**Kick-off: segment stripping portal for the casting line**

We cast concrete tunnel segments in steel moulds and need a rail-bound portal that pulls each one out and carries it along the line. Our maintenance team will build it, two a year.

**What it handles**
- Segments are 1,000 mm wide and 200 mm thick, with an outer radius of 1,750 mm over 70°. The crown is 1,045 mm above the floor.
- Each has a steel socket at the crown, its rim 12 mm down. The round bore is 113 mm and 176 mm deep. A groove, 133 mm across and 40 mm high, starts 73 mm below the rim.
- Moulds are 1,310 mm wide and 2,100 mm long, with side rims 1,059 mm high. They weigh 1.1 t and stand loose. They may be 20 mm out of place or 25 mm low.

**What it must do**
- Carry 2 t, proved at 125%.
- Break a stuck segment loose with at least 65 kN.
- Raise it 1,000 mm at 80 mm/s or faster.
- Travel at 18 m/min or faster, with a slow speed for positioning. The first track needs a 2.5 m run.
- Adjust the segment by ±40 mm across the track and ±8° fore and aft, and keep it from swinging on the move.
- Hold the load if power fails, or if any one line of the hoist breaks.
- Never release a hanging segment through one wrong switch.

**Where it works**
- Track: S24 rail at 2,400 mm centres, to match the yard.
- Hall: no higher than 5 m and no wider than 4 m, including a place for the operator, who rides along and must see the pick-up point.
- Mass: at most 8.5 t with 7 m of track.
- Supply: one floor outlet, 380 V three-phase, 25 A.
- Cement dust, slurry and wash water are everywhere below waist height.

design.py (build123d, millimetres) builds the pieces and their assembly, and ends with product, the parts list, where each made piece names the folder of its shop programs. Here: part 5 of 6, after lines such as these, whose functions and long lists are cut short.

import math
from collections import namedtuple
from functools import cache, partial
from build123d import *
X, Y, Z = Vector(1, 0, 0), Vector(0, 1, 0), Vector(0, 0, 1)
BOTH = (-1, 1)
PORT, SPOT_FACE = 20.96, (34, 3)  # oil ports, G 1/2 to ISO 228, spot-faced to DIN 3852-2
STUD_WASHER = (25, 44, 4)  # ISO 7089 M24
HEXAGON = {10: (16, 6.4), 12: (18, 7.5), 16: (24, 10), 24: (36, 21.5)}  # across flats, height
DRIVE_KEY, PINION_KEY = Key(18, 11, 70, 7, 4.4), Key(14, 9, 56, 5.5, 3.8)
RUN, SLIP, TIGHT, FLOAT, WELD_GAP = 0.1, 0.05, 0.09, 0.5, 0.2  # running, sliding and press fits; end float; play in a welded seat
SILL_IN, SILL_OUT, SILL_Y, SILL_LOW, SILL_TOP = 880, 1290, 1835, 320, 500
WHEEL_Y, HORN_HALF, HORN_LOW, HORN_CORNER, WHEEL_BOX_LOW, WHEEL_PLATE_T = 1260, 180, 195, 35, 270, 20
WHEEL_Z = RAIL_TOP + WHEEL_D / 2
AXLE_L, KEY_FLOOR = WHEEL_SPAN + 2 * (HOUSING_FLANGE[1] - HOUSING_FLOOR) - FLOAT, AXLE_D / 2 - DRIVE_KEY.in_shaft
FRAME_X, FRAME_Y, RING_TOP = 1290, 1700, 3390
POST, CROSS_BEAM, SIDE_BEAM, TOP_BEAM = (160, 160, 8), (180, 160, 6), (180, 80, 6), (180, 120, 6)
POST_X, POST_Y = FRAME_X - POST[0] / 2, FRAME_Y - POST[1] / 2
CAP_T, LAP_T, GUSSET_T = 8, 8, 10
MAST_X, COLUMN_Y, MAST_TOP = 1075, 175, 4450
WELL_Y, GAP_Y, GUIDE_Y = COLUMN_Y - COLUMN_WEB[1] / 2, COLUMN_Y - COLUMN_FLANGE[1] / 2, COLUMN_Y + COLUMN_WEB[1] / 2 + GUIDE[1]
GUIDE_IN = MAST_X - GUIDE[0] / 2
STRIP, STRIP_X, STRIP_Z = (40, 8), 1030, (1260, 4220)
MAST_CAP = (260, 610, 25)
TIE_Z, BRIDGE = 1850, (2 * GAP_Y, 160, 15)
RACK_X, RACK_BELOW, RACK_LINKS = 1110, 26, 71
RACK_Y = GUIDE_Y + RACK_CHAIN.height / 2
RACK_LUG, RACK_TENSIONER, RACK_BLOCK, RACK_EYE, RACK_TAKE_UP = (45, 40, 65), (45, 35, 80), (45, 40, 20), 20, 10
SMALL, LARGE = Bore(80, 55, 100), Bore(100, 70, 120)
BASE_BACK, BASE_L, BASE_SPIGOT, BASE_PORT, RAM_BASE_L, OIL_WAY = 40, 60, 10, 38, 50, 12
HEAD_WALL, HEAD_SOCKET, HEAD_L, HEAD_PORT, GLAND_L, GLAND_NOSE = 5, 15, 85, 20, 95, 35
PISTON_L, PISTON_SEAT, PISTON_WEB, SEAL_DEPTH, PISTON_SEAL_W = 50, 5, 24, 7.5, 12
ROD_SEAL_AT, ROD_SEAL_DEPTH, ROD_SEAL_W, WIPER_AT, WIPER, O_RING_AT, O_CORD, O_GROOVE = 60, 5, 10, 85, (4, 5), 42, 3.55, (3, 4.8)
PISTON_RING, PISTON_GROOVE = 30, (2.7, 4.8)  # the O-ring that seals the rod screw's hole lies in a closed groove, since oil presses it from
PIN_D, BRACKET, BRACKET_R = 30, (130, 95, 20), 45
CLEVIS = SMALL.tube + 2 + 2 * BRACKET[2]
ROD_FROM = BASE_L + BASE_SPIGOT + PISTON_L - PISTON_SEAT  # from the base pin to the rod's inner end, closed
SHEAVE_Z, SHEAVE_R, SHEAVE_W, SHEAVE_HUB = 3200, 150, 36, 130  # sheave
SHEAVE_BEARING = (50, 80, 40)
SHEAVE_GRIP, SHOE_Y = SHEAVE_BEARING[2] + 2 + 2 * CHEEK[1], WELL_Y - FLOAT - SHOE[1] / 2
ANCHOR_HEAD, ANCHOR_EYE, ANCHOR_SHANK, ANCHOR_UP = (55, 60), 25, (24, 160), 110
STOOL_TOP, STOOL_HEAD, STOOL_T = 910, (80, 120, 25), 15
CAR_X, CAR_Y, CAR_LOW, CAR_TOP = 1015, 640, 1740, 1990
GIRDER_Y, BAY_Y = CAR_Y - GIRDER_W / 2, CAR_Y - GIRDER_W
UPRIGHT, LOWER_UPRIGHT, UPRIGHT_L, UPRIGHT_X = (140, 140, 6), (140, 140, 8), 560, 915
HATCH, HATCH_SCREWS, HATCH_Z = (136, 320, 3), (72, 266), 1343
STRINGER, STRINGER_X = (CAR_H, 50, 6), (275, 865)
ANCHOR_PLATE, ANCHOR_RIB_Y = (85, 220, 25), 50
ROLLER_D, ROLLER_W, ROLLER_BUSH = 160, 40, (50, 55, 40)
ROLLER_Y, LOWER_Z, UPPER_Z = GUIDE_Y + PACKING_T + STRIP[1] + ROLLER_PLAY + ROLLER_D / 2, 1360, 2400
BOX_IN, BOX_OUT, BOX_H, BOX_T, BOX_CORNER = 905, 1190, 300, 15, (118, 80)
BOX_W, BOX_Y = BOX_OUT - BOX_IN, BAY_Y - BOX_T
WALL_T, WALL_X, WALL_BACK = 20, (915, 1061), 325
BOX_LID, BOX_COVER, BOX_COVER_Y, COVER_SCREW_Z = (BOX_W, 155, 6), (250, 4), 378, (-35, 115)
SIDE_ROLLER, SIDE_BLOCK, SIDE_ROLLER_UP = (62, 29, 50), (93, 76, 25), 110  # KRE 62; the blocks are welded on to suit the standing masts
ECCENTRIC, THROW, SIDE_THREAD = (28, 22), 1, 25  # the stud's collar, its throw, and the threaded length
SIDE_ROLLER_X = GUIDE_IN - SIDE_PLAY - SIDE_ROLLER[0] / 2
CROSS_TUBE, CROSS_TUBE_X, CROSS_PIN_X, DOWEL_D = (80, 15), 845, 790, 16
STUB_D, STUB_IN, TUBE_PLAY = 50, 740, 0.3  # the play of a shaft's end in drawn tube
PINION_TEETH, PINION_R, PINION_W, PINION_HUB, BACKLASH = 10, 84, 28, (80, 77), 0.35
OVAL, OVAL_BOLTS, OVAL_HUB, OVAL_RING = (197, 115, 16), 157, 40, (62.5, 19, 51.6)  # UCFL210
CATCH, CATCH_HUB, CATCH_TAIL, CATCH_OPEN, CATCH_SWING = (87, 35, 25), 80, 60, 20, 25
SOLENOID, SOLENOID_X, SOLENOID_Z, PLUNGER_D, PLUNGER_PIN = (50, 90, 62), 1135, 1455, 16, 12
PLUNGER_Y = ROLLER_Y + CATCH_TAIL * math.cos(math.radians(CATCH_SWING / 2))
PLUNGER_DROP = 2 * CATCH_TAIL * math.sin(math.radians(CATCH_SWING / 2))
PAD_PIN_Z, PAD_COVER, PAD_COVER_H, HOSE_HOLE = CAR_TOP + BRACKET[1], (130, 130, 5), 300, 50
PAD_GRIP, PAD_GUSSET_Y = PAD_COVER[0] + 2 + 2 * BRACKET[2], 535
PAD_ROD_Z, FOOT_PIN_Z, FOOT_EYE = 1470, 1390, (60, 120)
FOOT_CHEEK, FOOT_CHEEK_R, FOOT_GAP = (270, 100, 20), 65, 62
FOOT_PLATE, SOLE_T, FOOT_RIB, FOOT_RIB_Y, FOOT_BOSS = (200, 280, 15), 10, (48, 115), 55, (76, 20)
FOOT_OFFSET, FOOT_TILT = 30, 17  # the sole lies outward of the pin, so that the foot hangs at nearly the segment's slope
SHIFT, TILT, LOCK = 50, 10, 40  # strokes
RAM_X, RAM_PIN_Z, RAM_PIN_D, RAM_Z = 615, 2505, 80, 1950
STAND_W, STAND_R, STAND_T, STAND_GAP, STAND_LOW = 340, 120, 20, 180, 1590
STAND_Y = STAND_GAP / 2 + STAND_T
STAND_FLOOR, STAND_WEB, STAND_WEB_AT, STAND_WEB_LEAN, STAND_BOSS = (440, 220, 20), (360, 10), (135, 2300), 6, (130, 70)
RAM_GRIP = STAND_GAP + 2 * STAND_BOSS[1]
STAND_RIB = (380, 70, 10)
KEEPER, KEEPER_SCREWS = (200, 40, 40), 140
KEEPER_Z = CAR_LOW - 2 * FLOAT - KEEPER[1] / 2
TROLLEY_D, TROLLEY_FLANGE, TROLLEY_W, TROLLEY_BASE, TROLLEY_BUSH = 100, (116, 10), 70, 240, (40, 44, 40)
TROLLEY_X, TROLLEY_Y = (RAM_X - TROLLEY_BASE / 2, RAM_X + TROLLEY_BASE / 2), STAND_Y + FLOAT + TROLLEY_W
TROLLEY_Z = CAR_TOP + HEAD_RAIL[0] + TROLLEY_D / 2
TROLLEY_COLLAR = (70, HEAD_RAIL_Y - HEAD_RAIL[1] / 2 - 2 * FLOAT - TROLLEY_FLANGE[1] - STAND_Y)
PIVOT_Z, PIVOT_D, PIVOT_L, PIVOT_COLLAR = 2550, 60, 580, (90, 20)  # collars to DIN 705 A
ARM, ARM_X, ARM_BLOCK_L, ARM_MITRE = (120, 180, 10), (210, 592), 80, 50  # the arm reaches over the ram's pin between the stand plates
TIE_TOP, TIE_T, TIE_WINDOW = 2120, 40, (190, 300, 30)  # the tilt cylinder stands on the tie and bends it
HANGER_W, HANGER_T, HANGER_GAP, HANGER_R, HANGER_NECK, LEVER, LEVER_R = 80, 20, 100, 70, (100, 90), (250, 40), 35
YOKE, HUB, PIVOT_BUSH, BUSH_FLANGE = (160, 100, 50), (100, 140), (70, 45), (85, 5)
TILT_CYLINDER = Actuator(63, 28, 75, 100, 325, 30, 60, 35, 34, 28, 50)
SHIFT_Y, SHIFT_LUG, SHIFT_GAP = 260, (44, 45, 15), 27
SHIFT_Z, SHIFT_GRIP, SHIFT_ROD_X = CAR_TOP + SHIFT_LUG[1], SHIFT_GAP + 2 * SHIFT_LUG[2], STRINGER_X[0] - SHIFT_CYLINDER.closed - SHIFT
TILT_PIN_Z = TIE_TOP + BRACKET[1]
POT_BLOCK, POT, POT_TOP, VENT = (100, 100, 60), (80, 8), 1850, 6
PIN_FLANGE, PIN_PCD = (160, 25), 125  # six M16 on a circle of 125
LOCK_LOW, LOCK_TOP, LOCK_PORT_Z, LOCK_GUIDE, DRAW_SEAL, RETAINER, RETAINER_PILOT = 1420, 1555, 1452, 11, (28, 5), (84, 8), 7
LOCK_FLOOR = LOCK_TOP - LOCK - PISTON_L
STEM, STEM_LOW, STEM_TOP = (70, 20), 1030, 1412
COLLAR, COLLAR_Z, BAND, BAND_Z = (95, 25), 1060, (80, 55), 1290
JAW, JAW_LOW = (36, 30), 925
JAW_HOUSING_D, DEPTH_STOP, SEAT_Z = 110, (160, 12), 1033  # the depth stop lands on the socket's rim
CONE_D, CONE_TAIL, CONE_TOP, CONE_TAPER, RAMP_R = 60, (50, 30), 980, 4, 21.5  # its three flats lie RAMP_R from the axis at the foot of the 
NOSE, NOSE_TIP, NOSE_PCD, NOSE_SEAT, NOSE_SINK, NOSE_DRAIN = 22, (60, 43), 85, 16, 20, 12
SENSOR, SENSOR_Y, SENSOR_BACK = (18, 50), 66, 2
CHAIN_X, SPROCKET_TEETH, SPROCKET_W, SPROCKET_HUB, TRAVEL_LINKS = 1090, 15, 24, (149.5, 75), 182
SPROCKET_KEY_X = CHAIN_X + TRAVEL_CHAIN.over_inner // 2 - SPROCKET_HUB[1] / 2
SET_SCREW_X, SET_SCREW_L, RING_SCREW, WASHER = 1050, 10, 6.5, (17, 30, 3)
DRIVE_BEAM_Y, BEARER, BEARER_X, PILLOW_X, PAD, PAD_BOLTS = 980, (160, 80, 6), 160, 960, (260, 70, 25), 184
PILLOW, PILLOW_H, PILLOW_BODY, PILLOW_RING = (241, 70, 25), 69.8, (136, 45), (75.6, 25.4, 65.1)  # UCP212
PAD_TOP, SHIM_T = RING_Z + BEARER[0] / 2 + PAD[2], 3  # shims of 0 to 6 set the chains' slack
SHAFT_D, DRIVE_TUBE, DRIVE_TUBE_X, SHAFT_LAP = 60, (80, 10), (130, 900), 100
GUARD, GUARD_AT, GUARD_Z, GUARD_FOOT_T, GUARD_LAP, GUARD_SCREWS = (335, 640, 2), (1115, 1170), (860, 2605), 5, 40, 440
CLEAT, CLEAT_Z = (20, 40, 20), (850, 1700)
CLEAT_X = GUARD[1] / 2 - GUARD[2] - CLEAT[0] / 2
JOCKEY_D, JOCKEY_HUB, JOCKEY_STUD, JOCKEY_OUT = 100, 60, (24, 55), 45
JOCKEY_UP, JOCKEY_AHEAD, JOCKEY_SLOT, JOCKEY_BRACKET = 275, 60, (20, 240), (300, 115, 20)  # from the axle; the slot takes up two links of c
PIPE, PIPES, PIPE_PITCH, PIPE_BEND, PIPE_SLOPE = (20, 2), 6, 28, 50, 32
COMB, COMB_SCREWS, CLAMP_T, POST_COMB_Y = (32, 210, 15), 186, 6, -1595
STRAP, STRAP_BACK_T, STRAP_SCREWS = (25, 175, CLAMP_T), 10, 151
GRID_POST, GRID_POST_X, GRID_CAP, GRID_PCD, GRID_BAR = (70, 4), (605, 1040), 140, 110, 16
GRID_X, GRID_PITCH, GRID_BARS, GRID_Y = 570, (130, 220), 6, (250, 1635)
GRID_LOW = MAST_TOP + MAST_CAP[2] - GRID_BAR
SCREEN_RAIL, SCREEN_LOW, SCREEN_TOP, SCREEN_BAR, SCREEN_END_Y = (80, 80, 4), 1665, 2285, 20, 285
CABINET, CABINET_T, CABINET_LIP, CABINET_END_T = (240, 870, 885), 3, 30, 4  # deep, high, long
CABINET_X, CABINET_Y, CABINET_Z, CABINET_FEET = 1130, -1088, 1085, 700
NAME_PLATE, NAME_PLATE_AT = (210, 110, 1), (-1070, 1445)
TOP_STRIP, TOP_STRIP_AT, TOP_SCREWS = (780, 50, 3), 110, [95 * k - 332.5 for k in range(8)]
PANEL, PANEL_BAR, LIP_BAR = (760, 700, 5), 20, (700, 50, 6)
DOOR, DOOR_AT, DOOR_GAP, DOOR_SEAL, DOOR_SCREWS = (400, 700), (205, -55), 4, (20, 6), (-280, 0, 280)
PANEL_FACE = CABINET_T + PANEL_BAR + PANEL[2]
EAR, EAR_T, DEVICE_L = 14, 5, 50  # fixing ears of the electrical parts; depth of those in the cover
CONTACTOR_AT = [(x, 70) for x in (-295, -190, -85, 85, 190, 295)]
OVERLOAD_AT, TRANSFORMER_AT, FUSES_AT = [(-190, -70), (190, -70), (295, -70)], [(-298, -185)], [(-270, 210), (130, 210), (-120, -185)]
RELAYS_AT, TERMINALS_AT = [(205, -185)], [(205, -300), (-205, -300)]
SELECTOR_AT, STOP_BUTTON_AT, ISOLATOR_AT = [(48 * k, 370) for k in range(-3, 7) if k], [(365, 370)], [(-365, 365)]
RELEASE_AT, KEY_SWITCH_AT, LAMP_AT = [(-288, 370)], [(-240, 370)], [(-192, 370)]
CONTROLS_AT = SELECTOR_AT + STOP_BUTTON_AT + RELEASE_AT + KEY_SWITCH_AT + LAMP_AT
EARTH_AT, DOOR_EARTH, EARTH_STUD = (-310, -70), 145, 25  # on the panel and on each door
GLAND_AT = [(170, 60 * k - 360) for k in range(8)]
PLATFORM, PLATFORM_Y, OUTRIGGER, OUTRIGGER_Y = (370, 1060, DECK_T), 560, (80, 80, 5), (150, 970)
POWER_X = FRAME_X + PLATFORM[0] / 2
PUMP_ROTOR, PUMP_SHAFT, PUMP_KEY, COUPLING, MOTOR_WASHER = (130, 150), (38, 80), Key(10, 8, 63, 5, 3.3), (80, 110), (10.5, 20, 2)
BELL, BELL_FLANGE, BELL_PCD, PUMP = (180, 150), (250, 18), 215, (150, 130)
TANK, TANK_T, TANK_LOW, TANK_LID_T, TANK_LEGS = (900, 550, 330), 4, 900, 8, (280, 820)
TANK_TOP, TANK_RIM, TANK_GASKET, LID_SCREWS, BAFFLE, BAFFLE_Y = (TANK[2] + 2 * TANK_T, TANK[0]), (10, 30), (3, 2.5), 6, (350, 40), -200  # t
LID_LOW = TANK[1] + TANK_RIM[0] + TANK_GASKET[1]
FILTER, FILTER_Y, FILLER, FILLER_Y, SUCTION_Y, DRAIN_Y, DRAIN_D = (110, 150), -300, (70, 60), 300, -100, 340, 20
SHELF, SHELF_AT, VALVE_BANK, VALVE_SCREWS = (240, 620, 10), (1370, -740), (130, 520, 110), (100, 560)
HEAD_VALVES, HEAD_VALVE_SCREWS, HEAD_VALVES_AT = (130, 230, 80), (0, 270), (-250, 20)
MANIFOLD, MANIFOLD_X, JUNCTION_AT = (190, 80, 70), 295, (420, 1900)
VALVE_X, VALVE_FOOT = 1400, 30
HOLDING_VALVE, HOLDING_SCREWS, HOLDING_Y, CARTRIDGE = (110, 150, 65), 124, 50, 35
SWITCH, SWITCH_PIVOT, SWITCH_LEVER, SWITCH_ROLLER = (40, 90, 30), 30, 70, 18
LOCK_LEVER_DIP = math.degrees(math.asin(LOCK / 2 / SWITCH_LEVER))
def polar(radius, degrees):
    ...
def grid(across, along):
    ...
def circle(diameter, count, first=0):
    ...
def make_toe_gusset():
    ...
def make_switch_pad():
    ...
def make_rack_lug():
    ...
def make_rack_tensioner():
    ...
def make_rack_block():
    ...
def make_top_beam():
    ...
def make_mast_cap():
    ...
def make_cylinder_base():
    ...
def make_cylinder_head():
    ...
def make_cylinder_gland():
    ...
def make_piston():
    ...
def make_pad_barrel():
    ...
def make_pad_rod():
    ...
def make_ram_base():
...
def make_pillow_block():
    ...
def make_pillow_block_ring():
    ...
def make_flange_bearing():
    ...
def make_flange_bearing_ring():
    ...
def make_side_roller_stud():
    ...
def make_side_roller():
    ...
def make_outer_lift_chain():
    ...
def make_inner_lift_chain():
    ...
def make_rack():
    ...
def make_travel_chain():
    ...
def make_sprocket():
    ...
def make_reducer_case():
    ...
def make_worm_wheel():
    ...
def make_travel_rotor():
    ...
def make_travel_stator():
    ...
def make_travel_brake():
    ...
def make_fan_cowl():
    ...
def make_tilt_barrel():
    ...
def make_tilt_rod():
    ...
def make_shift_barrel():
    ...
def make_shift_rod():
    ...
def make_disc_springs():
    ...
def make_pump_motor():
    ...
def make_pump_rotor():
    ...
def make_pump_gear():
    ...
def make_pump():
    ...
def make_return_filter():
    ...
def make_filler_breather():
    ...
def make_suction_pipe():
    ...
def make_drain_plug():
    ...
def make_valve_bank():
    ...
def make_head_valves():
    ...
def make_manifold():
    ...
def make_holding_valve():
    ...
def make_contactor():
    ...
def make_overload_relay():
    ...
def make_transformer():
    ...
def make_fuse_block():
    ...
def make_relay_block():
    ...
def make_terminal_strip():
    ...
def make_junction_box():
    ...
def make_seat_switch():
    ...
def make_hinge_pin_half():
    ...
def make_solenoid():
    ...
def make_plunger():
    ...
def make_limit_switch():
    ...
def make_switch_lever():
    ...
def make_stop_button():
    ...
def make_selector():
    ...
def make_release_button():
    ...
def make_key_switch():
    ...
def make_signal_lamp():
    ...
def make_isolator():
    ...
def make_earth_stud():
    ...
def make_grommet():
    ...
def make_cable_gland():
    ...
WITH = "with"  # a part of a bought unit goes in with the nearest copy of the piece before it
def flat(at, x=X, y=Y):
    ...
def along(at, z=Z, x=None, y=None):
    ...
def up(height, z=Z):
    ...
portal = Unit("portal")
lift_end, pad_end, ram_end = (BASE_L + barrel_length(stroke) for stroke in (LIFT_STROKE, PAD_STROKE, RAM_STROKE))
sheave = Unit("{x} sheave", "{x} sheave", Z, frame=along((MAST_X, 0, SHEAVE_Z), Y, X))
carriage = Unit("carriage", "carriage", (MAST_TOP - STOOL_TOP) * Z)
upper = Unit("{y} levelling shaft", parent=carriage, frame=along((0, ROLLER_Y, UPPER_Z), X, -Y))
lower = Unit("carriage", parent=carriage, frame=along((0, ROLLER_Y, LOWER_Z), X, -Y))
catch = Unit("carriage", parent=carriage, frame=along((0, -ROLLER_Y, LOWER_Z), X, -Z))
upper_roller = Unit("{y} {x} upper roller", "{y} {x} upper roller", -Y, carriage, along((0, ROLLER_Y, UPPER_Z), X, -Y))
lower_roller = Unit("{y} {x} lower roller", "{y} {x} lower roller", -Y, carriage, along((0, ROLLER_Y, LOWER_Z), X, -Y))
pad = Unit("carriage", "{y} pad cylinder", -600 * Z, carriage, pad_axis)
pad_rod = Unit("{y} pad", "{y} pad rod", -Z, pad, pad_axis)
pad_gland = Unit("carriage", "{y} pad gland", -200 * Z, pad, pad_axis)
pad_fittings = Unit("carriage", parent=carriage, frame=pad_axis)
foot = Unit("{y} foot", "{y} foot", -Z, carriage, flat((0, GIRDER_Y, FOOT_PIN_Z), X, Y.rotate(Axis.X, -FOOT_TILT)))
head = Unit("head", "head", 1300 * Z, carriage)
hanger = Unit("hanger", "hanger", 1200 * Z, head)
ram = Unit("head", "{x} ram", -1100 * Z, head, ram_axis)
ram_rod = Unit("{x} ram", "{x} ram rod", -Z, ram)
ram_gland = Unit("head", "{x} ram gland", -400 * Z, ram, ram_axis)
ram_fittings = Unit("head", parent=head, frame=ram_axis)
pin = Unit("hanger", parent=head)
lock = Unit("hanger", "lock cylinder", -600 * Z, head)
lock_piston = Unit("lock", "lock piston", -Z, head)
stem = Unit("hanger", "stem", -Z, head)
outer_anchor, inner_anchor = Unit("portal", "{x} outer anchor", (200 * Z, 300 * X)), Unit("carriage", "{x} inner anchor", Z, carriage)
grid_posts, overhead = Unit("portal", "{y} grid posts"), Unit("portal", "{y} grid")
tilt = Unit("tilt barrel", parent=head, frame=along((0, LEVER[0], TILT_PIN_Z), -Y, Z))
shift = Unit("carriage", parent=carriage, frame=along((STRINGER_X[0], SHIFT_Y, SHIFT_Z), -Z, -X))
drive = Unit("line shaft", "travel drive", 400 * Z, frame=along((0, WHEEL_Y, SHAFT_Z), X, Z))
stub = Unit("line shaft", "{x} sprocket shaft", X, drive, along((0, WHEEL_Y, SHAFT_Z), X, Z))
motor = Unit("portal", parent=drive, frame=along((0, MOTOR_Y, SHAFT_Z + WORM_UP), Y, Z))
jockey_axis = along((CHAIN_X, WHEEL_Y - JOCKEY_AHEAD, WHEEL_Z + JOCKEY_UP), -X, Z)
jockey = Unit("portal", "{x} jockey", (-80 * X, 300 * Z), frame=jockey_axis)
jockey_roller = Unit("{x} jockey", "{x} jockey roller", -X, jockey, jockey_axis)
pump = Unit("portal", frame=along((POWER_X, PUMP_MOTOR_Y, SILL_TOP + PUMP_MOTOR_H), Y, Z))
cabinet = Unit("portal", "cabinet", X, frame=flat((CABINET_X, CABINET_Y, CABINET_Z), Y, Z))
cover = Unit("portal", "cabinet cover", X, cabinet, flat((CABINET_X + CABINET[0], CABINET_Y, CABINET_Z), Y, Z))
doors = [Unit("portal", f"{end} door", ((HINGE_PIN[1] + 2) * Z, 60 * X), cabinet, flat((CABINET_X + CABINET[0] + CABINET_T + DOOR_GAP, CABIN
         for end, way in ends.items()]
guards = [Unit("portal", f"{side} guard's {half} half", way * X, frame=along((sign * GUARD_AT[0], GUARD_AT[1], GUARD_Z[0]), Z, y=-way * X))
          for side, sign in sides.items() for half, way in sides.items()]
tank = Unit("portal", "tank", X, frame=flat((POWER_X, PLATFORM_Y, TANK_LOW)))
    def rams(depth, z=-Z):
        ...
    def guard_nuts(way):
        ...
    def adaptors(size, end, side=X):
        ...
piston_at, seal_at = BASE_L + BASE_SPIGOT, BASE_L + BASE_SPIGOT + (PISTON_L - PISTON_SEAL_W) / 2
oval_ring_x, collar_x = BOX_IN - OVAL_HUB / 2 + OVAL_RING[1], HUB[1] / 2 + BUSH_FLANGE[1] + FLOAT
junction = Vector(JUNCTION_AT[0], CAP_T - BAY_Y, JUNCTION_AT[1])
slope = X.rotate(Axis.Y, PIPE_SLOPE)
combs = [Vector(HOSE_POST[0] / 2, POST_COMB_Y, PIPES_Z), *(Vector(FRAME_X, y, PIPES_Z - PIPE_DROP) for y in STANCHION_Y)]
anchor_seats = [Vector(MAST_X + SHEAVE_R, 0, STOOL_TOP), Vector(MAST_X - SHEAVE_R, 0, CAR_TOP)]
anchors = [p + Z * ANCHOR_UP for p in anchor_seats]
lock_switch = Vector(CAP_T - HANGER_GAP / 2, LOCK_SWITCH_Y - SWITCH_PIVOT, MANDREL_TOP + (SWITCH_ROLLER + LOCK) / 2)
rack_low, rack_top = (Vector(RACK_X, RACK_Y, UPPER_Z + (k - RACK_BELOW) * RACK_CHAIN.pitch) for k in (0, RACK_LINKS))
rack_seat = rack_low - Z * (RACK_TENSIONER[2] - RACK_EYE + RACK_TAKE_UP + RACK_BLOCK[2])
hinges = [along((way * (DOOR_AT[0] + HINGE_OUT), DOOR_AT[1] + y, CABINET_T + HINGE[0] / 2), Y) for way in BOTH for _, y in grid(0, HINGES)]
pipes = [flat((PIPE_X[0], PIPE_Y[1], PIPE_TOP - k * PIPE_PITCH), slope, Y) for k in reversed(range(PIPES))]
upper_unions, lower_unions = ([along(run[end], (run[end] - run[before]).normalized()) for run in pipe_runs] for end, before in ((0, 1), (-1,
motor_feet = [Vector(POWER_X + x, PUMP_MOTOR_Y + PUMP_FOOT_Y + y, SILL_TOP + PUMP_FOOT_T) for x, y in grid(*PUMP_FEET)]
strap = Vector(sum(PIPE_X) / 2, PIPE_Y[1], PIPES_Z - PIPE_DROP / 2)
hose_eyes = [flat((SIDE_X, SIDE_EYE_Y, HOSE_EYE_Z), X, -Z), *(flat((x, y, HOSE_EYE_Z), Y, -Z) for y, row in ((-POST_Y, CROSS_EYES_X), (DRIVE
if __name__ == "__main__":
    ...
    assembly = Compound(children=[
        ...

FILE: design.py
        *carriage.xy(make_box_lid, *[flat((BOX_IN + BOX_W / 2, BAY_Y - BOX_LID[1] / 2, z + (BOX_H + BOX_LID[2]) / 2)) for z in (LOWER_Z, UPPER_Z)]),  # Box lid
        *carriage.xy(make_side_roller_block, *[along((BOX_IN + SIDE_BLOCK[0] / 2, WALL_BACK - SIDE_BLOCK[2] / 2, z + SIDE_ROLLER_UP + THROW), -Y, X) for z in (LOWER_Z, UPPER_Z)]),  # Side roller block
        *carriage.y(make_pad_cover, along((0, GIRDER_Y, CAR_TOP), Z, -Y)),  # Pad cover
        *carriage.y(make_pad_cover_cap, flat((0, GIRDER_Y, CAR_TOP + PAD_COVER_H + CAP_T / 2))),  # Pad cover cap
        *carriage.xy(make_pin_bracket, flat(((PAD_GRIP - BRACKET[2]) / 2, GIRDER_Y, PAD_PIN_Z), Y, Z)),  # Pin bracket
        *carriage.xy(make_toe_gusset, flat((PAD_GRIP / 2, PAD_GUSSET_Y, CAR_TOP), X, Z)),  # Toe gusset
        *carriage.one(make_shift_lug, *[flat((STRINGER_X[0], SHIFT_Y + way * (SHIFT_GAP + SHIFT_LUG[2]) / 2, SHIFT_Z), X, Z) for way in BOTH]),  # Shift lug
        *carriage.one(make_manifold, flat((MANIFOLD_X, -GIRDER_Y, CAR_TOP))),  # Manifold
        *carriage.one(make_switch_pad, along(junction - Y * CAP_T / 2, Y, X)),  # Switch pad
        *carriage.one(make_junction_box, along(junction, Y, X)),  # Junction box
        *carriage.one(make_small_screw, *[along(junction + (x, EAR_T, 0), Y) for x, _ in grid(SWITCH[0] + EAR, 0)], way=100 * Y),  # Small screw
        *carriage.xy(make_upright_cover, flat((UPRIGHT_X, CAR_Y + HATCH[2] / 2, HATCH_Z), X, Z), way=Y),  # Upright cover
        *carriage.xy(make_cover_screw, *[along((UPRIGHT_X + x, CAR_Y + HATCH[2], HATCH_Z + z), Y) for x, z in grid(*HATCH_SCREWS)]),  # Cover screw
        *inner_anchor.x(make_chain_anchor, along(anchors[1], Z, X)),  # Chain anchor
        *inner_anchor.x(make_anchor_nut, along(anchor_seats[1]), way=-ANCHOR_SHANK[1] * Z),  # Anchor nut
        *carriage.x(make_anchor_nut, along(anchor_seats[1] - Z * ANCHOR_PLATE[2], -Z), way=-100 * Z),  # Anchor nut
        *carriage.x(make_anchor_nut, along(anchor_seats[1] - Z * (ANCHOR_PLATE[2] + HEXAGON[24][1]), -Z), way=-100 * Z),  # Anchor nut

        # Guide rollers, levelling shafts and catches
        *carriage.xy(make_side_roller_stud, along((SIDE_ROLLER_X, WALL_BACK - SIDE_BLOCK[2], UPPER_Z + SIDE_ROLLER_UP), -Y, Z), way=-Y),  # Side roller stud
        *carriage.xy(make_side_roller, along((SIDE_ROLLER_X, WALL_BACK - SIDE_BLOCK[2], UPPER_Z + SIDE_ROLLER_UP), -Y), body="{y} {x} upper side roller", way=WITH),  # Side roller
        *carriage.xy(make_side_roller_stud, along((SIDE_ROLLER_X, WALL_BACK - SIDE_BLOCK[2], LOWER_Z + SIDE_ROLLER_UP), -Y, Z), way=-Y),  # Side roller stud
        *carriage.xy(make_side_roller, along((SIDE_ROLLER_X, WALL_BACK - SIDE_BLOCK[2], LOWER_Z + SIDE_ROLLER_UP), -Y), body="{y} {x} lower side roller", way=WITH),  # Side roller
        *carriage.xy(make_stud_washer, *[along((SIDE_ROLLER_X, WALL_BACK, z + SIDE_ROLLER_UP), Y) for z in (LOWER_Z, UPPER_Z)], way=(30 * Y, -BOX_H * Z)),  # Stud washer

        *carriage.xy(make_side_roller_nut, *[along((SIDE_ROLLER_X, WALL_BACK + STUD_WASHER[2], z + SIDE_ROLLER_UP), Y) for z in (LOWER_Z, UPPER_Z)], way=(30 * Y, -BOX_H * Z)),  # Side roller nut
        *upper.xy(make_wall_bush, up(WALL_X[1] - WALL_T / 2), body="carriage"),  # Wall bush
        *upper_roller.xy(make_guide_roller, up(STRIP_X - ROLLER_W / 2)),  # Guide roller
        *upper_roller.xy(make_roller_bush, up(STRIP_X - ROLLER_W / 2)),  # Roller bush
        *upper.xy(make_roller_spacer, up(BOX_IN + WALL_T + FLOAT), body="carriage", way=150 * X),  # Roller spacer
        *upper.xy(make_flange_bearing, along((0, 0, BOX_IN), -Z, Y), body="carriage"),  # Flange bearing
        *upper.xy(make_flange_bearing_ring, up(oval_ring_x, -Z), way=WITH),  # Flange bearing ring
        *upper.xy(make_flange_bolt, *[along((0, way * OVAL_BOLTS / 2, BOX_IN - OVAL[2]), -Z) for way in BOTH], body="carriage", way=-200 * Z),  # Flange bolt
        *carriage.one(make_cross_tube, along((-CROSS_TUBE_X, -ROLLER_Y, UPPER_Z), X, Y), body="front levelling shaft", way=150 * Y),  # Cross tube
        *upper.one(make_dark_cross_tube, up(-CROSS_TUBE_X), way=150 * X),  # Dark cross tube
        *upper.xy(make_pinion_shaft, up(STUB_IN)),  # Pinion shaft
        *upper.xy(make_tube_dowel, along((-CROSS_TUBE[0] / 2, 0, CROSS_PIN_X), X)),  # Tube dowel
        *upper.xy(make_set_screw, along(((STUB_D - SLIP) / 2 + SET_SCREW_L, 0, oval_ring_x - OVAL_RING[2] + RING_SCREW), X)),  # Set screw
        *upper.xy(make_pinion_key, along((STUB_D / 2 - PINION_KEY.in_shaft, 0, RACK_X), X, Z)),  # Pinion key
        *upper.xy(make_pinion, up(RACK_X), way=150 * Z),  # Pinion
        *upper.xy(make_circlip_50, up(RACK_X + PINION_HUB[1] / 2 + FLOAT)),  # Circlip 50
        *lower_roller.xy(make_guide_roller, up(STRIP_X - ROLLER_W / 2)),  # Guide roller
        *lower_roller.xy(make_roller_bush, up(STRIP_X - ROLLER_W / 2)),  # Roller bush
        *lower.xy(make_roller_spacer, up(BOX_IN + WALL_T + FLOAT), way=150 * X),  # Roller spacer
        *lower.x(make_roller_pin, up(BOX_IN), way=-Z),  # Roller pin
        *lower.x(make_circlip_50, up(WALL_X[1] + WALL_T / 2 + FLOAT)),  # Circlip 50
        *catch.x(make_catch_pin, up(BOX_IN), way=-Z),  # Catch pin
        *catch.x(make_catch_spacer, up(WALL_X[1] + WALL_T / 2), way=150 * Z),  # Catch spacer
        *catch.x(make_safety_catch, flat((0, 0, RACK_X), polar(1, CATCH_OPEN), polar(1, CATCH_OPEN + 90)), body="{x} catch", way=150 * Z),  # Safety catch
        *catch.x(make_circlip_50, up(RACK_X + CATCH[2] / 2 + FLOAT)),  # Circlip 50
        *carriage.x(make_solenoid, along((SOLENOID_X, -BOX_Y, SOLENOID_Z), Y, y=Z), way=X),  # Solenoid
        *carriage.x(make_plunger, along((SOLENOID_X, -PLUNGER_Y, LOWER_Z + PLUNGER_DROP / 2), Z, X), body="{x} plunger", way=WITH),  # Plunger
        *carriage.x(make_small_screw, *[along((SOLENOID_X + x, EAR_T - BOX_Y, SOLENOID_Z), Y) for x, _ in grid(SOLENOID[0] + EAR, 0)], way=300 * Y),  # Small screw
        *carriage.xy(make_upper_box_cover, flat((BOX_OUT + BOX_COVER[1] / 2, BOX_COVER_Y, UPPER_Z), Y, Z), way=X),  # Upper box cover
        *carriage.xy(make_lower_box_cover, flat((BOX_OUT + BOX_COVER[1] / 2, BOX_COVER_Y, LOWER_Z + BOX_CORNER[1] / 2), Y, Z), way=X),  # Lower box cover
        *carriage.xy(make_cover_screw, *[along((BOX_OUT + BOX_COVER[1], BAY_Y - BOX_T / 2, z + dz), X) for z in (LOWER_Z, UPPER_Z) for dz in COVER_SCREW_Z]),  # Cover screw

        # Steadying pads
        *pad.y(make_cylinder_base, up(0)),  # Cylinder base
        *pad.y(make_pad_barrel, up(BASE_L)),  # Pad barrel
        *pad.y(make_cylinder_head, along((0, 0, pad_end), Z, -X)),  # Cylinder head
        *pad_rod.y(make_piston, up(piston_at)),  # Piston
        *pad_rod.y(make_piston_seal, up(seal_at)),  # Piston seal
        *pad_rod.y(make_rod_end_seal, up(ROD_FROM - PISTON_GROOVE[0] / 2)),  # Rod end seal
        *pad_rod.y(make_pad_rod, up(ROD_FROM)),  # Pad rod
        *pad_rod.y(make_rod_screw, up(ROD_FROM - PISTON_WEB, -Z)),  # Rod screw
        *pad_gland.y(make_cylinder_gland, up(pad_end)),  # Cylinder gland
        *pad_gland.y(make_rod_seal, up(pad_end + ROD_SEAL_AT + FLOAT), way=GLAND_L * Z),  # Rod seal
        *pad_gland.y(make_wiper, up(pad_end + WIPER_AT)),  # Wiper
        *pad_gland.y(make_gland_ring, up(pad_end + O_RING_AT + O_GROOVE[1] / 2), way=-GLAND_L * Z),  # Gland ring
        *pad_fittings.y(make_port_adaptor, *adaptors(SMALL, pad_end, -X)),  # Port adaptor
        *carriage.y(make_pad_pin, along((-PAD_GRIP / 2, GIRDER_Y, PAD_PIN_Z), X), way=-X),  # Pad pin
        *carriage.y(make_circlip_30, along((PAD_GRIP / 2 + FLOAT, GIRDER_Y, PAD_PIN_Z), X)),  # Circlip 30
        *carriage.y(make_foot_eye, along((0, GIRDER_Y, PAD_ROD_Z), Z, Y), body="{y} pad", way=-Z),  # Foot eye
        *foot.y(make_foot_plate, flat((0, FOOT_OFFSET, -FOOT_CHEEK[1] - FOOT_PLATE[2] / 2))),  # Foot plate
        *foot.xy(make_foot_cheek, flat(((FOOT_GAP + FOOT_CHEEK[2]) / 2, 0, 0), Y, Z)),  # Foot cheek
        *foot.xy(make_foot_boss, along((FOOT_GAP / 2 + FOOT_CHEEK[2], 0, 0), X)),  # Foot boss
        *foot.xy(make_foot_rib, *[flat((FOOT_GAP / 2 + FOOT_CHEEK[2], way * FOOT_RIB_Y, -FOOT_CHEEK[1]), X, Z) for way in BOTH]),  # Foot rib
        *foot.y(make_foot_sole, flat((0, FOOT_OFFSET, -FOOT_CHEEK[1] - FOOT_PLATE[2] - SOLE_T / 2)), way=-Z),  # Foot sole
        *carriage.y(make_cylinder_pin, along((-CLEVIS / 2, GIRDER_Y, FOOT_PIN_Z), X), body="{y} pad", way=-X),  # Cylinder pin
        *carriage.y(make_circlip_30, along((CLEVIS / 2 + FLOAT, GIRDER_Y, FOOT_PIN_Z), X), body="{y} pad"),  # Circlip 30

        # Head
        *shift.one(make_shift_barrel, up(0), way=-Z),  # Shift barrel
        *shift.one(make_shift_rod, flat((SHIFT, 0, 0)), body="head", way=WITH),  # Shift rod
        *carriage.one(make_shift_pin, along((STRINGER_X[0], SHIFT_Y + SHIFT_GRIP / 2, SHIFT_Z), -Y), way=Y),  # Shift pin
        *carriage.one(make_circlip_20, along((STRINGER_X[0], SHIFT_Y - SHIFT_GRIP / 2 - FLOAT, SHIFT_Z), -Y)),  # Circlip 20
        *head.one(make_head_tie, up(TIE_TOP - TIE_T / 2)),  # Head tie
        *head.xy(make_stand_plate, flat((RAM_X, STAND_Y - STAND_T / 2, RAM_PIN_Z), X, Z), way=Y),  # Stand plate
        *head.x(make_stand_floor, flat((RAM_X, 0, STAND_LOW - STAND_FLOOR[2] / 2)), way=-Z),  # Stand floor
        *head.x(make_stand_web, *[flat((RAM_X + way * STAND_WEB_AT[0], 0, STAND_WEB_AT[1]), Z.rotate(Axis.Y, -way * STAND_WEB_LEAN), Y) for way in BOTH]),  # Stand web
        *head.xy(make_stand_boss, along((RAM_X, STAND_GAP / 2, RAM_PIN_Z), Y)),  # Stand boss
        *head.xy(make_stand_rib, flat((RAM_X, STAND_Y + STAND_RIB[1] / 2, RAM_PIN_Z - (STAND_BOSS[0] + STAND_RIB[0]) / 2), Z, Y), way=Y),  # Stand rib
        *head.x(make_head_arm, along((ARM_X[0] + ARM_BLOCK_L, 0, PIVOT_Z), X, Z), way=Z),  # Head arm
        *head.x(make_arm_block, along((ARM_X[0], 0, PIVOT_Z), X, Z), way=-X),  # Arm block
        *head.x(make_pin_bracket, flat(((HANGER_GAP + BRACKET[2]) / 2, LEVER[0], TILT_PIN_Z), Y, Z)),  # Pin bracket
        *head.one(make_shift_lug, *[flat((SHIFT_ROD_X, SHIFT_Y + way * (SHIFT_GAP + SHIFT_LUG[2]) / 2, SHIFT_Z), X, -Z) for way in BOTH], way=-Z),  # Shift lug
        *head.xy(make_head_roller_pin, *[along((x, STAND_Y, TROLLEY_Z), Y) for x in TROLLEY_X]),  # Head roller pin
        *head.xy(make_stud_washer, *[along((x, STAND_GAP / 2, TROLLEY_Z), -Y) for x in TROLLEY_X], way=-40 * Y),  # Stud washer
        *head.xy(make_anchor_nut, *[along((x, STAND_GAP / 2 - STUD_WASHER[2], TROLLEY_Z), -Y) for x in TROLLEY_X]),  # Anchor nut
        *head.xy(make_head_roller, along((TROLLEY_X[0], STAND_Y + TROLLEY_COLLAR[1] + FLOAT, TROLLEY_Z), Y), body="{y} {x} inner head roller"),  # Head roller
        *head.xy(make_head_roller_bush, along((TROLLEY_X[0], TROLLEY_Y - TROLLEY_BUSH[2], TROLLEY_Z), Y), body="{y} {x} inner head roller"),  # Head roller bush
        *head.xy(make_head_roller, along((TROLLEY_X[1], STAND_Y + TROLLEY_COLLAR[1] + FLOAT, TROLLEY_Z), Y), body="{y} {x} outer head roller"),  # Head roller
        *head.xy(make_head_roller_bush, along((TROLLEY_X[1], TROLLEY_Y - TROLLEY_BUSH[2], TROLLEY_Z), Y), body="{y} {x} outer head roller"),  # Head roller bush
        *head.xy(make_circlip_40, *[along((x, TROLLEY_Y + FLOAT, TROLLEY_Z), Y) for x in TROLLEY_X]),  # Circlip 40
        *head.one(make_head_valves, flat((*HEAD_VALVES_AT, TIE_TOP)), way=-Y),  # Head valves
        *head.one(make_cap_screw, *[along(Vector(HEAD_VALVES_AT) + (x, y, TIE_TOP + VALVE_FOOT)) for x, y in grid(*HEAD_VALVE_SCREWS)]),  # Cap screw
        *hanger.one(make_pot_block, up(POT_TOP)),  # Pot block
        *hanger.x(make_hanger, flat(((HANGER_GAP + HANGER_T) / 2, 0, PIVOT_Z), Y, Z), way=X),  # Hanger
        *hanger.one(make_pivot_hub, along((-HUB[1] / 2, 0, PIVOT_Z), X, -Y)),  # Pivot hub
        *hanger.one(make_yoke, along((-YOKE[0] / 2, 0, PIVOT_Z + HANGER_NECK[1] + YOKE[2] / 2), X, Z), way=Z),  # Yoke
        *hanger.one(make_spring_pot, up(POT_TOP, -Z)),  # Spring pot
        *hanger.one(make_pot_flange, up(LOCK_TOP), way=-Z),  # Pot flange
        *hanger.one(make_switch_pad, along(lock_switch - X * CAP_T / 2, X, Z)),  # Switch pad
        *hanger.x(make_pivot_bush, along((HUB[1] / 2, 0, PIVOT_Z), -X), way=X),  # Pivot bush
        *hanger.one(make_grease_nipple, along((0, -HUB[0] / 2, PIVOT_Z), -Y)),  # Grease nipple
        *head.x(make_pivot_collar, along((collar_x, 0, PIVOT_Z), X, Z), way=-200 * Y),  # Pivot collar
        *head.one(make_pivot_shaft, along((0, 0, PIVOT_Z), X, Z), way=2 * PIVOT_L * X),  # Pivot shaft
        *head.x(make_arm_dowel, along((ARM_X[0] + ARM_BLOCK_L / 2, 0, PIVOT_Z - ARM[0] / 2))),  # Arm dowel
        *head.x(make_set_screw, along((collar_x + PIVOT_COLLAR[1] / 2, 0, PIVOT_Z + (PIVOT_D - SLIP) / 2 + SET_SCREW_L))),  # Set screw
        *tilt.one(make_tilt_barrel, up(0), way=-Z),  # Tilt barrel
        *tilt.one(make_tilt_rod, flat((TILT_CYLINDER.stroke / 2, 0, 0)), body="tilt rod", way=WITH),  # Tilt rod
        *head.x(make_eye_spacer, along((HANGER_GAP / 2, LEVER[0], TILT_PIN_Z), -X), way=100 * Y),  # Eye spacer
        *head.one(make_cylinder_pin, along((-HUB[1] / 2, LEVER[0], TILT_PIN_Z), X), way=-X),  # Cylinder pin
        *head.one(make_circlip_30, along((CLEVIS + FLOAT - HUB[1] / 2, LEVER[0], TILT_PIN_Z), X)),  # Circlip 30
        *pin.x(make_eye_spacer, along((HANGER_GAP / 2, LEVER[0], PIVOT_Z + LEVER[1]), -X), way=100 * Y),  # Eye spacer
        *pin.one(make_cylinder_pin, along((-HUB[1] / 2, LEVER[0], PIVOT_Z + LEVER[1]), X), way=-X),  # Cylinder pin
        *pin.one(make_circlip_30, along((CLEVIS + FLOAT - HUB[1] / 2, LEVER[0], PIVOT_Z + LEVER[1]), X)),  # Circlip 30

        # Push rams
        *ram.x(make_ram_base, up(0)),  # Ram base
        *ram.x(make_eye_bar, flat((0, 0, RAM_Z - RAM_PIN_Z), X, -Z), way=-Z),  # Eye bar
        *ram.x(make_ram_barrel, up(BASE_L)),  # Ram barrel
        *ram.x(make_ram_head, up(ram_end)),  # Ram head
        *ram_rod.one(make_ram_piston, *rams(piston_at)),  # Ram piston
        *ram_rod.one(make_ram_piston_seal, *rams(seal_at)),  # Ram piston seal
        *ram_rod.one(make_rod_end_seal, *rams(ROD_FROM - PISTON_GROOVE[0] / 2)),  # Rod end seal
        *ram_rod.one(make_ram_rod, *rams(ROD_FROM)),  # Ram rod
        *ram_rod.one(make_rod_screw, *rams(ROD_FROM - PISTON_WEB, Z)),  # Rod screw
        *ram_gland.x(make_ram_gland, up(ram_end)),  # Ram gland
        *ram_gland.x(make_ram_rod_seal, up(ram_end + ROD_SEAL_AT + FLOAT), way=GLAND_L * Z),  # Ram rod seal
        *ram_gland.x(make_ram_wiper, up(ram_end + WIPER_AT)),  # Ram wiper
        *ram_gland.x(make_ram_gland_ring, up(ram_end + O_RING_AT + O_GROOVE[1] / 2), way=-GLAND_L * Z),  # Ram gland ring
        *head.xy(make_ram_spacer, along((RAM_X, STAND_GAP / 2, RAM_PIN_Z), -Y), way=200 * X + 60 * Z),  # Ram spacer
        *head.x(make_ram_pin, along((RAM_X, RAM_GRIP / 2, RAM_PIN_Z), -Y), way=Y),  # Ram pin
        *head.x(make_circlip_80, along((RAM_X, -RAM_GRIP / 2 - FLOAT, RAM_PIN_Z), -Y), way=-40 * Y),  # Circlip 80
        *ram_fittings.x(make_port_adaptor, *adaptors(LARGE, ram_end)),  # Port adaptor
        *head.one(make_ram_cap, *rams(ROD_FROM + ram_rod_length(), Z), body="{x} ram", way=-Z),  # Ram cap

        # Pin
        *pin.one(make_disc_springs, up(LOCK_FLOOR + PISTON_L), way=-Z),  # Disc springs
        *lock_piston.one(make_lock_piston, up(LOCK_FLOOR)),  # Lock piston
        *lock_piston.one(make_piston_seal, up(LOCK_FLOOR + seal_at - piston_at), way=-PISTON_L * Z),  # Piston seal
        *lock_piston.one(make_spring_mandrel, up(LOCK_FLOOR + PISTON_L)),  # Spring mandrel
        *lock_piston.one(make_draw_rod, up(CONE_TOP), way=-Z),  # Draw rod
        *lock.one(make_lock_cylinder, up(LOCK_LOW)),  # Lock cylinder
        *lock.one(make_draw_rod_seal, up(LOCK_LOW + RETAINER[1] + DRAW_SEAL[1], -Z)),  # Draw rod seal
        *lock.one(make_seal_retainer, up(LOCK_LOW), way=-Z),  # Seal retainer
        *lock.one(make_port_adaptor, along((PIN_FLANGE[0] / 2 - SPOT_FACE[1], 0, LOCK_PORT_Z), X)),  # Port adaptor
        *stem.one(make_stem, up(STEM_LOW)),  # Stem
        *stem.one(make_stem_collar, up(COLLAR_Z), way=400 * Z),  # Stem collar
        *stem.one(make_stem_band, up(BAND_Z), way=200 * Z),  # Stem band
        *stem.one(make_stem_flange, up(LOCK_LOW - PIN_FLANGE[1])),  # Stem flange
        *stem.one(make_jaw_housing, up(JAW_LOW), way=-Z),  # Jaw housing
        *stem.one(make_seat_switch, along((0, SENSOR_Y, SEAT_Z + SENSOR_BACK), Z, X)),  # Seat switch
        *[screw for p in circle(PIN_PCD, 6, 30) for screw in pin.one(make_stem_screw, along(p + Z * (LOCK_LOW - PIN_FLANGE[1]), -Z), way=(-210 * Z, 2 * p))],  # Stem screw
        *pin.one(make_cone, up(JAW_LOW), body="lock", way=-Z),  # Cone
        *[jaw for k in range(3) for jaw in pin.one(make_jaw, along((0, 0, JAW_LOW), Z, polar(1, 120 * k)), body=f"jaw {k + 1}", way=-65 * ramp_plane().z_dir.rotate(Axis.Z, 120 * k))],  # Jaw
        *pin.one(make_nose, up(JAW_LOW), way=-Z),  # Nose
        *pin.one(make_nose_screw, *[along(p + Z * (JAW_LOW - NOSE_SEAT), -Z) for p in circle(NOSE_PCD, 3, 60)]),  # Nose screw
        *pin.one(make_limit_switch, along(lock_switch, X, y=Y), way=(20 * Z, 200 * Y)),  # Limit switch
        *pin.one(make_switch_lever, along(lock_switch + Y * SWITCH_PIVOT, X, -Y.rotate(Axis.X, LOCK_LEVER_DIP)), body="lock switch", way=WITH),  # Switch lever
        *pin.one(make_small_screw, *[along(lock_switch + (EAR_T, 0, z), X) for z, _ in grid(SWITCH[0] + EAR, 0)], way=40 * X),  # Small screw

        # The head on its rails
        *carriage.xy(make_keeper, flat((RAM_X, STAND_Y + KEEPER[2] / 2, KEEPER_Z), X, Z), body="head", way=Y),  # Keeper
        *carriage.xy(make_keeper_screw, *[along((RAM_X + x, STAND_Y + KEEPER[2], KEEPER_Z), Y) for x, _ in grid(KEEPER_SCREWS, 0)], body="head"),  # Keeper screw
        *carriage.one(make_shift_pin, along((SHIFT_ROD_X, SHIFT_Y + SHIFT_GRIP / 2, SHIFT_Z), -Y), body="head", way=Y),  # Shift pin
        *carriage.one(make_circlip_20, along((SHIFT_ROD_X, SHIFT_Y - SHIFT_GRIP / 2 - FLOAT, SHIFT_Z), -Y), body="head"),  # Circlip 20

        # Racks, sheaves, lift chains and mast tops. The racks are fed down behind the pinions, hung from their lugs and drawn taut
        *portal.xy(make_rack_lug, along(rack_top, Z, y=Y), way=Y),  # Rack lug
        *portal.xy(make_rack_block, flat((RACK_X, GUIDE_Y + RACK_BLOCK[1] / 2, rack_seat.Z + RACK_BLOCK[2] / 2)), way=Y),  # Rack block
        *portal.xy(make_rack_tensioner, along(rack_low, -Z, y=Y), way=X),  # Rack tensioner
        *portal.xy(make_rack_screw, along(rack_seat, -Z)),  # Rack screw
        *portal.xy(make_rack, flat((RACK_X, RACK_Y, UPPER_Z), Z, Y), way="threaded"),  # Rack
        *sheave.x(make_sheave, up(0)),  # Sheave
        *sheave.x(make_sheave_bearing_outer, up(-SHEAVE_BEARING[2] / 2)),  # Sheave bearing outer
        *sheave.x(make_sheave_bearing_inner, up(-SHEAVE_BEARING[2] / 2 - FLOAT), body="{x} lift rod", way=WITH),  # Sheave bearing inner
        *portal.x(make_sheave_pin, along((MAST_X, -SHEAVE_GRIP / 2, SHEAVE_Z), Y), body="{x} lift rod", way=-Y),  # Sheave pin
        *portal.x(make_circlip_50, along((MAST_X, SHEAVE_GRIP / 2 + FLOAT, SHEAVE_Z), Y), body="{x} lift rod"),  # Circlip 50
        *outer_anchor.x(make_chain_anchor, along(anchors[0], Z, X)),  # Chain anchor
        *outer_anchor.x(make_anchor_nut, along(anchor_seats[0]), way=-ANCHOR_SHANK[1] * Z),  # Anchor nut
        *portal.x(make_anchor_nut, along(anchor_seats[0] - Z * STOOL_HEAD[2], -Z), way=-100 * Z),  # Anchor nut
        *portal.x(make_anchor_nut, along(anchor_seats[0] - Z * (STOOL_HEAD[2] + HEXAGON[24][1]), -Z), way=-100 * Z),  # Anchor nut
        *portal.x(make_outer_lift_chain, flat(anchors[0], Z, X), way="threaded"),  # Outer lift chain
        *portal.x(make_inner_lift_chain, flat(anchors[1], Z, X), body="carriage", way="threaded"),  # Inner lift chain
        *portal.y(make_top_beam, along((-GUIDE_IN, GUIDE_Y - TOP_BEAM[1] / 2, MAST_TOP - TOP_BEAM[0] / 2), X, Z), way=Z),  # Top beam
        *portal.x(make_mast_cap, flat((MAST_X, 0, MAST_TOP + MAST_CAP[2] / 2))),  # Mast cap

        # Travel drive
        *portal.x(make_drive_shim, *[flat((x, WHEEL_Y, PAD_TOP + SHIM_T / 2), Y, X) for x in (BEARER_X, PILLOW_X)]),  # Drive shim
        *motor.one(make_reducer_case, up(0)),  # Reducer case
        *motor.one(make_worm_wheel, up(0), body="line shaft", way=WITH),  # Worm wheel
        *motor.one(make_travel_rotor, up(0), body="travel rotor", way=WITH),  # Travel rotor
        *motor.one(make_travel_stator, up(0), way=WITH),  # Travel stator
        *motor.one(make_travel_brake, up(0), way=WITH),  # Travel brake
        *motor.one(make_fan_cowl, up(0), way=WITH),  # Fan cowl
        *drive.x(make_drive_tube, up(DRIVE_TUBE_X[0])),  # Drive tube
        *stub.x(make_sprocket_shaft, up(DRIVE_TUBE_X[1] - SHAFT_LAP)),  # Sprocket shaft
        *stub.x(make_drive_key, along((KEY_FLOOR, 0, SPROCKET_KEY_X), X, Z)),  # Drive key
        *stub.x(make_sprocket, up(CHAIN_X), way=-350 * Z),  # Sprocket
        *stub.x(make_set_screw, along((KEY_FLOOR + DRIVE_KEY.h + SET_SCREW_L, 0, SET_SCREW_X), X)),  # Set screw
        *stub.x(make_pillow_block, along((-PILLOW_H, 0, PILLOW_X), X, Y), body="portal", way=-250 * Z),  # Pillow block
        *stub.x(make_pillow_block_ring, up(PILLOW_X - PILLOW_RING[1]), way=WITH),  # Pillow block ring
        *stub.x(make_set_screw, along(((SHAFT_D - SLIP) / 2 + SET_SCREW_L, 0, PILLOW_X - PILLOW_RING[1] + PILLOW_RING[2] - RING_SCREW), X)),  # Set screw
        *drive.x(make_tube_dowel, *[along((-DRIVE_TUBE[0] / 2, 0, x), X) for x in (DRIVE_TUBE_X[0] + SHAFT_LAP / 2, DRIVE_TUBE_X[1] - SHAFT_LAP / 2)]),  # Tube dowel
        *portal.x(make_drive_washer, *[along((x, WHEEL_Y + y, PAD_TOP + SHIM_T + PILLOW[2])) for x in (BEARER_X, PILLOW_X) for _, y in grid(0, PAD_BOLTS)]),  # Drive washer
        *portal.x(make_drive_bolt, *[along((x, WHEEL_Y + y, PAD_TOP + SHIM_T + PILLOW[2] + WASHER[2])) for x in (BEARER_X, PILLOW_X) for _, y in grid(0, PAD_BOLTS)]),  # Drive bolt
        *jockey.x(make_jockey_pin, up(-JOCKEY_OUT)),  # Jockey pin
        *jockey_roller.x(make_jockey_roller, up(0)),  # Jockey roller
        *jockey_roller.x(make_head_roller_bush, up(-TROLLEY_BUSH[2] / 2)),  # Head roller bush
        *jockey.x(make_circlip_40, up(TROLLEY_BUSH[2] / 2 + FLOAT)),  # Circlip 40
        *portal.x(make_stud_washer, along(jockey_axis.at + X * (JOCKEY_OUT + JOCKEY_BRACKET[2]), X), way=40 * X),  # Stud washer

        *portal.x(make_anchor_nut, along(jockey_axis.at + X * (JOCKEY_OUT + JOCKEY_BRACKET[2] + STUD_WASHER[2]), X)),  # Anchor nut
        *portal.x(make_travel_chain, flat((CHAIN_X, WHEEL_Y, WHEEL_Z), Z, Y), way="threaded"),  # Travel chain
        *portal.x(make_guard_foot, along((*GUARD_AT, SILL_TOP), Z, y=-X), way=X),  # Guard foot
        *portal.x(make_guard_foot, along((*GUARD_AT, SILL_TOP), Z, y=X), way=-400 * X),  # Guard foot
        *portal.x(make_guard_nut, *guard_nuts(1), way=GUARD_LAP * Z),  # Guard nut
        *portal.x(make_guard_nut, *guard_nuts(-1), way=GUARD_LAP * Z),  # Guard nut
        *[sheet for half in guards for sheet in half.one(make_chain_guard, up(0))],  # Chain guard
        *[cleat for half in guards for cleat in half.one(make_guard_cleat, *[along((-CLEAT_X, GUARD[0] / 2 - GUARD[2] - CLEAT[2] / 2, z), Y, X) for z in CLEAT_Z])],  # Guard cleat
        *[screw for half in guards for screw in portal.one(make_cover_screw, *[along(half.frame.from_local_coords((CLEAT_X, -GUARD[0] / 2, z)), -half.frame.y_dir) for z in CLEAT_Z])],  # Cover screw
        *portal.x(make_cover_screw, *[along((GUARD_AT[0] + x, GUARD_AT[1] + y, GUARD_Z[0] + GUARD_LAP / 2), X * math.copysign(1, x)) for x, y in grid(GUARD[0], GUARD_SCREWS)]),  # Cover screw

        # Pipes and overhead grids
        *portal.one(make_cranked_oil_pipe, pipes[0], way=50 * X),  # Cranked oil pipe
        *portal.one(make_oil_pipe, pipes[1], way=50 * X),  # Oil pipe
        *portal.one(make_cranked_oil_pipe, pipes[2], way=50 * X),  # Cranked oil pipe
        *portal.one(make_oil_pipe, pipes[3], way=50 * X),  # Oil pipe
        *portal.one(make_cranked_oil_pipe, pipes[4], way=50 * X),  # Cranked oil pipe
        *portal.one(make_oil_pipe, pipes[5], way=50 * X),  # Oil pipe
        *[union for place in upper_unions + lower_unions for union in portal.one(make_pipe_union, place)],  # Pipe union
        *portal.one(make_pipe_clamp, *[along(p + X * (COMB[0] + CLAMP_T / 2), X, Y) for p in combs]),  # Pipe clamp
        *portal.one(make_cover_screw, *[along(p + (COMB[0] + CLAMP_T, 0, z), X) for p in combs for _, z in grid(0, COMB_SCREWS)]),  # Cover screw
        *portal.one(make_strap_back, along(strap + Y * (PIPE[0] + STRAP_BACK_T) / 2, Y, slope)),  # Strap back
        *portal.one(make_pipe_strap, along(strap - Y * (PIPE[0] + STRAP[2]) / 2, -Y, slope)),  # Pipe strap
        *portal.one(make_strap_screw, *[along(strap - Y * (PIPE[0] / 2 + STRAP[2]) + slope.cross(Y) * way * STRAP_SCREWS / 2, -Y) for way in BOTH]),  # Strap screw
        *portal.one(make_grommet, *[along(eye.at, eye.x.cross(eye.y)) for eye in hose_eyes]),  # Grommet
        *grid_posts.y(make_grid_post, *[along((x, POST_Y, RING_TOP)) for x in GRID_POST_X]),  # Grid post
        *grid_posts.y(make_grid_cap, *[flat((x, POST_Y, GRID_LOW - 1.5 * CAP_T)) for x in GRID_POST_X]),  # Grid cap
        *grid_posts.y(make_grid_cap, *[flat((x, POST_Y, GRID_LOW - CAP_T / 2)) for x in GRID_POST_X]),  # Grid cap
        *grid_posts.y(make_motor_bolt, *[along(p + (x, POST_Y, GRID_LOW)) for x in GRID_POST_X for p in circle(GRID_PCD, 4, 45)]),  # Motor bolt
        *grid_posts.y(make_grid_nut, *[along(p + (x, POST_Y, GRID_LOW - 2 * CAP_T), -Z) for x in GRID_POST_X for p in circle(GRID_PCD, 4, 45)]),  # Grid nut
        *overhead.y(make_grid_runner, *[along((GRID_X + k * GRID_PITCH[0], GRID_Y[0], GRID_LOW + 1.5 * GRID_BAR), Y) for k in range(GRID_BARS)], way=Z),  # Grid runner
        *overhead.y(make_grid_rung, *[along((GRID_X - GRID_BAR, POST_Y - k * GRID_PITCH[1], GRID_LOW + GRID_BAR / 2), X) for k in range(GRID_BARS)], way=-Z),  # Grid rung

        # Power unit and valves
        *pump.one(make_pump_motor, up(0), way=X),  # Pump motor
        *pump.one(make_pump_rotor, up(0), body="pump", way=WITH),  # Pump rotor
        *pump.one(make_pump, up(0), way=-100 * Z),  # Pump
        *pump.one(make_pump_gear, up(0), body="pump", way=WITH),  # Pump gear
        *pump.one(make_housing_bolt, *[along(p - Z * BELL_FLANGE[1], -Z) for p in circle(BELL_PCD, 4, 45)]),  # Housing bolt
        *portal.one(make_motor_washer, *[along(p) for p in motor_feet]),  # Motor washer
        *portal.one(make_motor_bolt, *[along(p + Z * MOTOR_WASHER[2]) for p in motor_feet]),  # Motor bolt
        *portal.one(make_tank_leg, *[along((POWER_X + x, PLATFORM_Y + y, SILL_TOP), Z, X) for x, y in grid(*TANK_LEGS)]),  # Tank leg
        *tank.one(make_tank_shell, flat((0, 0, 0), Y, Z)),  # Tank shell
        *tank.one(make_tank_side, *[flat((way * (TANK[2] + TANK_T) / 2, 0, TANK[1] / 2), Y, Z) for way in BOTH]),  # Tank side
        *tank.one(make_tank_baffle, flat((0, BAFFLE_Y, TANK_T), X, Z), way=TANK[1] * Z),  # Tank baffle
        *tank.one(make_tank_rim, up(TANK[1] + TANK_RIM[0] / 2)),  # Tank rim
        *tank.one(make_tank_gasket, up(LID_LOW - TANK_GASKET[1] / 2)),  # Tank gasket
        *tank.one(make_tank_lid, up(LID_LOW + TANK_LID_T / 2)),  # Tank lid
        *tank.one(make_lid_screw, *[along((*p, LID_LOW + TANK_LID_T)) for p in lid_screws()]),  # Lid screw
        *tank.one(make_drain_plug, along((0, DRAIN_Y, 0), -Z)),  # Drain plug
        *tank.one(make_return_filter, along((0, FILTER_Y, LID_LOW + TANK_LID_T))),  # Return filter
        *tank.one(make_filler_breather, along((0, FILLER_Y, LID_LOW + TANK_LID_T))),  # Filler breather
        *tank.one(make_suction_pipe, along((0, SUCTION_Y, LID_LOW + TANK_LID_T))),  # Suction pipe
        *portal.one(make_valve_bank, flat((VALVE_X, SHELF_AT[1], SCREEN_LOW + SHELF[2]))),  # Valve bank
        *portal.one(make_cap_screw, *[along((VALVE_X + x, SHELF_AT[1] + y, SCREEN_LOW + SHELF[2] + VALVE_FOOT)) for x, y in grid(*VALVE_SCREWS)]),  # Cap screw
        *portal.x(make_holding_valve, along((FRAME_X, HOLDING_Y, TIE_Z), X, Y)),  # Holding valve
        *portal.x(make_cap_screw, *[along((FRAME_X + VALVE_FOOT, HOLDING_Y, TIE_Z + z), X) for _, z in grid(0, HOLDING_SCREWS)]),  # Cap screw

        # Cabinet and switches
        *cabinet.one(make_cabinet, flat((0, 0, 0), Y, Z)),  # Cabinet
        *cabinet.one(make_cabinet_end, flat((-(CABINET[2] + CABINET_END_T) / 2, 0, CABINET[0] / 2), Z, Y)),  # Cabinet end
        *cabinet.one(make_gland_plate, flat(((CABINET[2] + CABINET_END_T) / 2, 0, CABINET[0] / 2), Z, Y)),  # Gland plate
        *cabinet.one(make_panel_bar, *[along((-PANEL[0] / 2, y, CABINET_T + PANEL_BAR / 2), X, Y) for _, y in grid(0, PANEL[1] - PANEL_BAR)], way=Z * CABINET[0]),  # Panel bar
        *cabinet.one(make_panel, up(PANEL_FACE - PANEL[2] / 2), way=Z * CABINET[0]),  # Panel
        *cabinet.one(make_earth_stud, along((*EARTH_AT, PANEL_FACE)), way=Z * CABINET[0]),  # Earth stud
        *cover.one(make_cabinet_cover, up(CABINET_T / 2)),  # Cabinet cover
        *cover.one(make_lip_bar, flat((0, DOOR_AT[1], -LIP_BAR[2] / 2), Y, X), way=-Z),  # Lip bar
        *cover.one(make_hinge_pin_half, *hinges, way=Z),  # Hinge pin half
        *cabinet.one(make_contactor, *[flat((*p, PANEL_FACE)) for p in CONTACTOR_AT], way=Z * CABINET[0]),  # Contactor
        *cabinet.one(make_overload_relay, *[flat((*p, PANEL_FACE)) for p in OVERLOAD_AT], way=Z * CABINET[0]),  # Overload relay
        *cabinet.one(make_transformer, *[flat((*p, PANEL_FACE)) for p in TRANSFORMER_AT], way=Z * CABINET[0]),  # Transformer
        *cabinet.one(make_fuse_block, *[flat((*p, PANEL_FACE)) for p in FUSES_AT], way=Z * CABINET[0]),  # Fuse block
        *cabinet.one(make_relay_block, *[flat((*p, PANEL_FACE)) for p in RELAYS_AT], way=Z * CABINET[0]),  # Relay block
        *cabinet.one(make_terminal_strip, *[flat((*p, PANEL_FACE)) for p in TERMINALS_AT], way=Z * CABINET[0]),  # Terminal strip
        *cabinet.one(make_small_screw, *[along((*p, PANEL_FACE + EAR_T)) for p in panel_screws()], way=Z * CABINET[0]),  # Small screw
        *cabinet.one(make_cable_gland, *[along((CABINET[2] / 2 + CABINET_END_T, y, z), X) for z, y in GLAND_AT]),  # Cable gland
        *cabinet.one(make_gland_nut, *[along((CABINET[2] / 2, y, z), -X) for z, y in GLAND_AT]),  # Gland nut
        *cabinet.one(make_name_plate, flat((NAME_PLATE_AT[0] - CABINET_Y, NAME_PLATE_AT[1] - CABINET_Z, -NAME_PLATE[2] / 2)), way=-Z),  # Name plate
        *cabinet.one(make_top_strip, along((0, (CABINET[1] + TOP_STRIP[2]) / 2, TOP_STRIP_AT), Y, X)),  # Top strip
        *cabinet.one(make_cabinet_screw, *[along((x, CABINET[1] / 2 + TOP_STRIP[2], TOP_STRIP_AT), Y) for x in TOP_SCREWS]),  # Cabinet screw
        *cabinet.one(make_cabinet_nut, *[along((x, CABINET[1] / 2 - CABINET_T, TOP_STRIP_AT), -Y) for x in TOP_SCREWS], way=(-180 * Y, 300 * Z)),  # Cabinet nut
        *cabinet.one(make_selector, *[flat((*p, CABINET[0] + CABINET_T)) for p in SELECTOR_AT]),  # Selector
        *cabinet.one(make_stop_button, *[flat((*p, CABINET[0] + CABINET_T)) for p in STOP_BUTTON_AT]),  # Stop button
        *cabinet.one(make_release_button, *[flat((*p, CABINET[0] + CABINET_T)) for p in RELEASE_AT]),  # Release button
        *cabinet.one(make_key_switch, *[flat((*p, CABINET[0] + CABINET_T)) for p in KEY_SWITCH_AT]),  # Key switch
        *cabinet.one(make_signal_lamp, *[flat((*p, CABINET[0] + CABINET_T)) for p in LAMP_AT]),  # Signal lamp
        *cabinet.one(make_isolator, *[flat((*p, CABINET[0] + CABINET_T)) for p in ISOLATOR_AT]),  # Isolator
        *cabinet.one(make_panel_nut, *[along((*p, CABINET[0]), -Z) for p in CONTROLS_AT + ISOLATOR_AT], way=(-60 * Z, -130 * Y, 300 * Z)),  # Panel nut
        *[leaf for door in doors for leaf in door.one(make_cabinet_door, up(CABINET_T / 2))],  # Cabinet door
        *[stud for door in doors for stud in door.one(make_earth_stud, along((DOOR_EARTH, 0, 0), -Z))],  # Earth stud
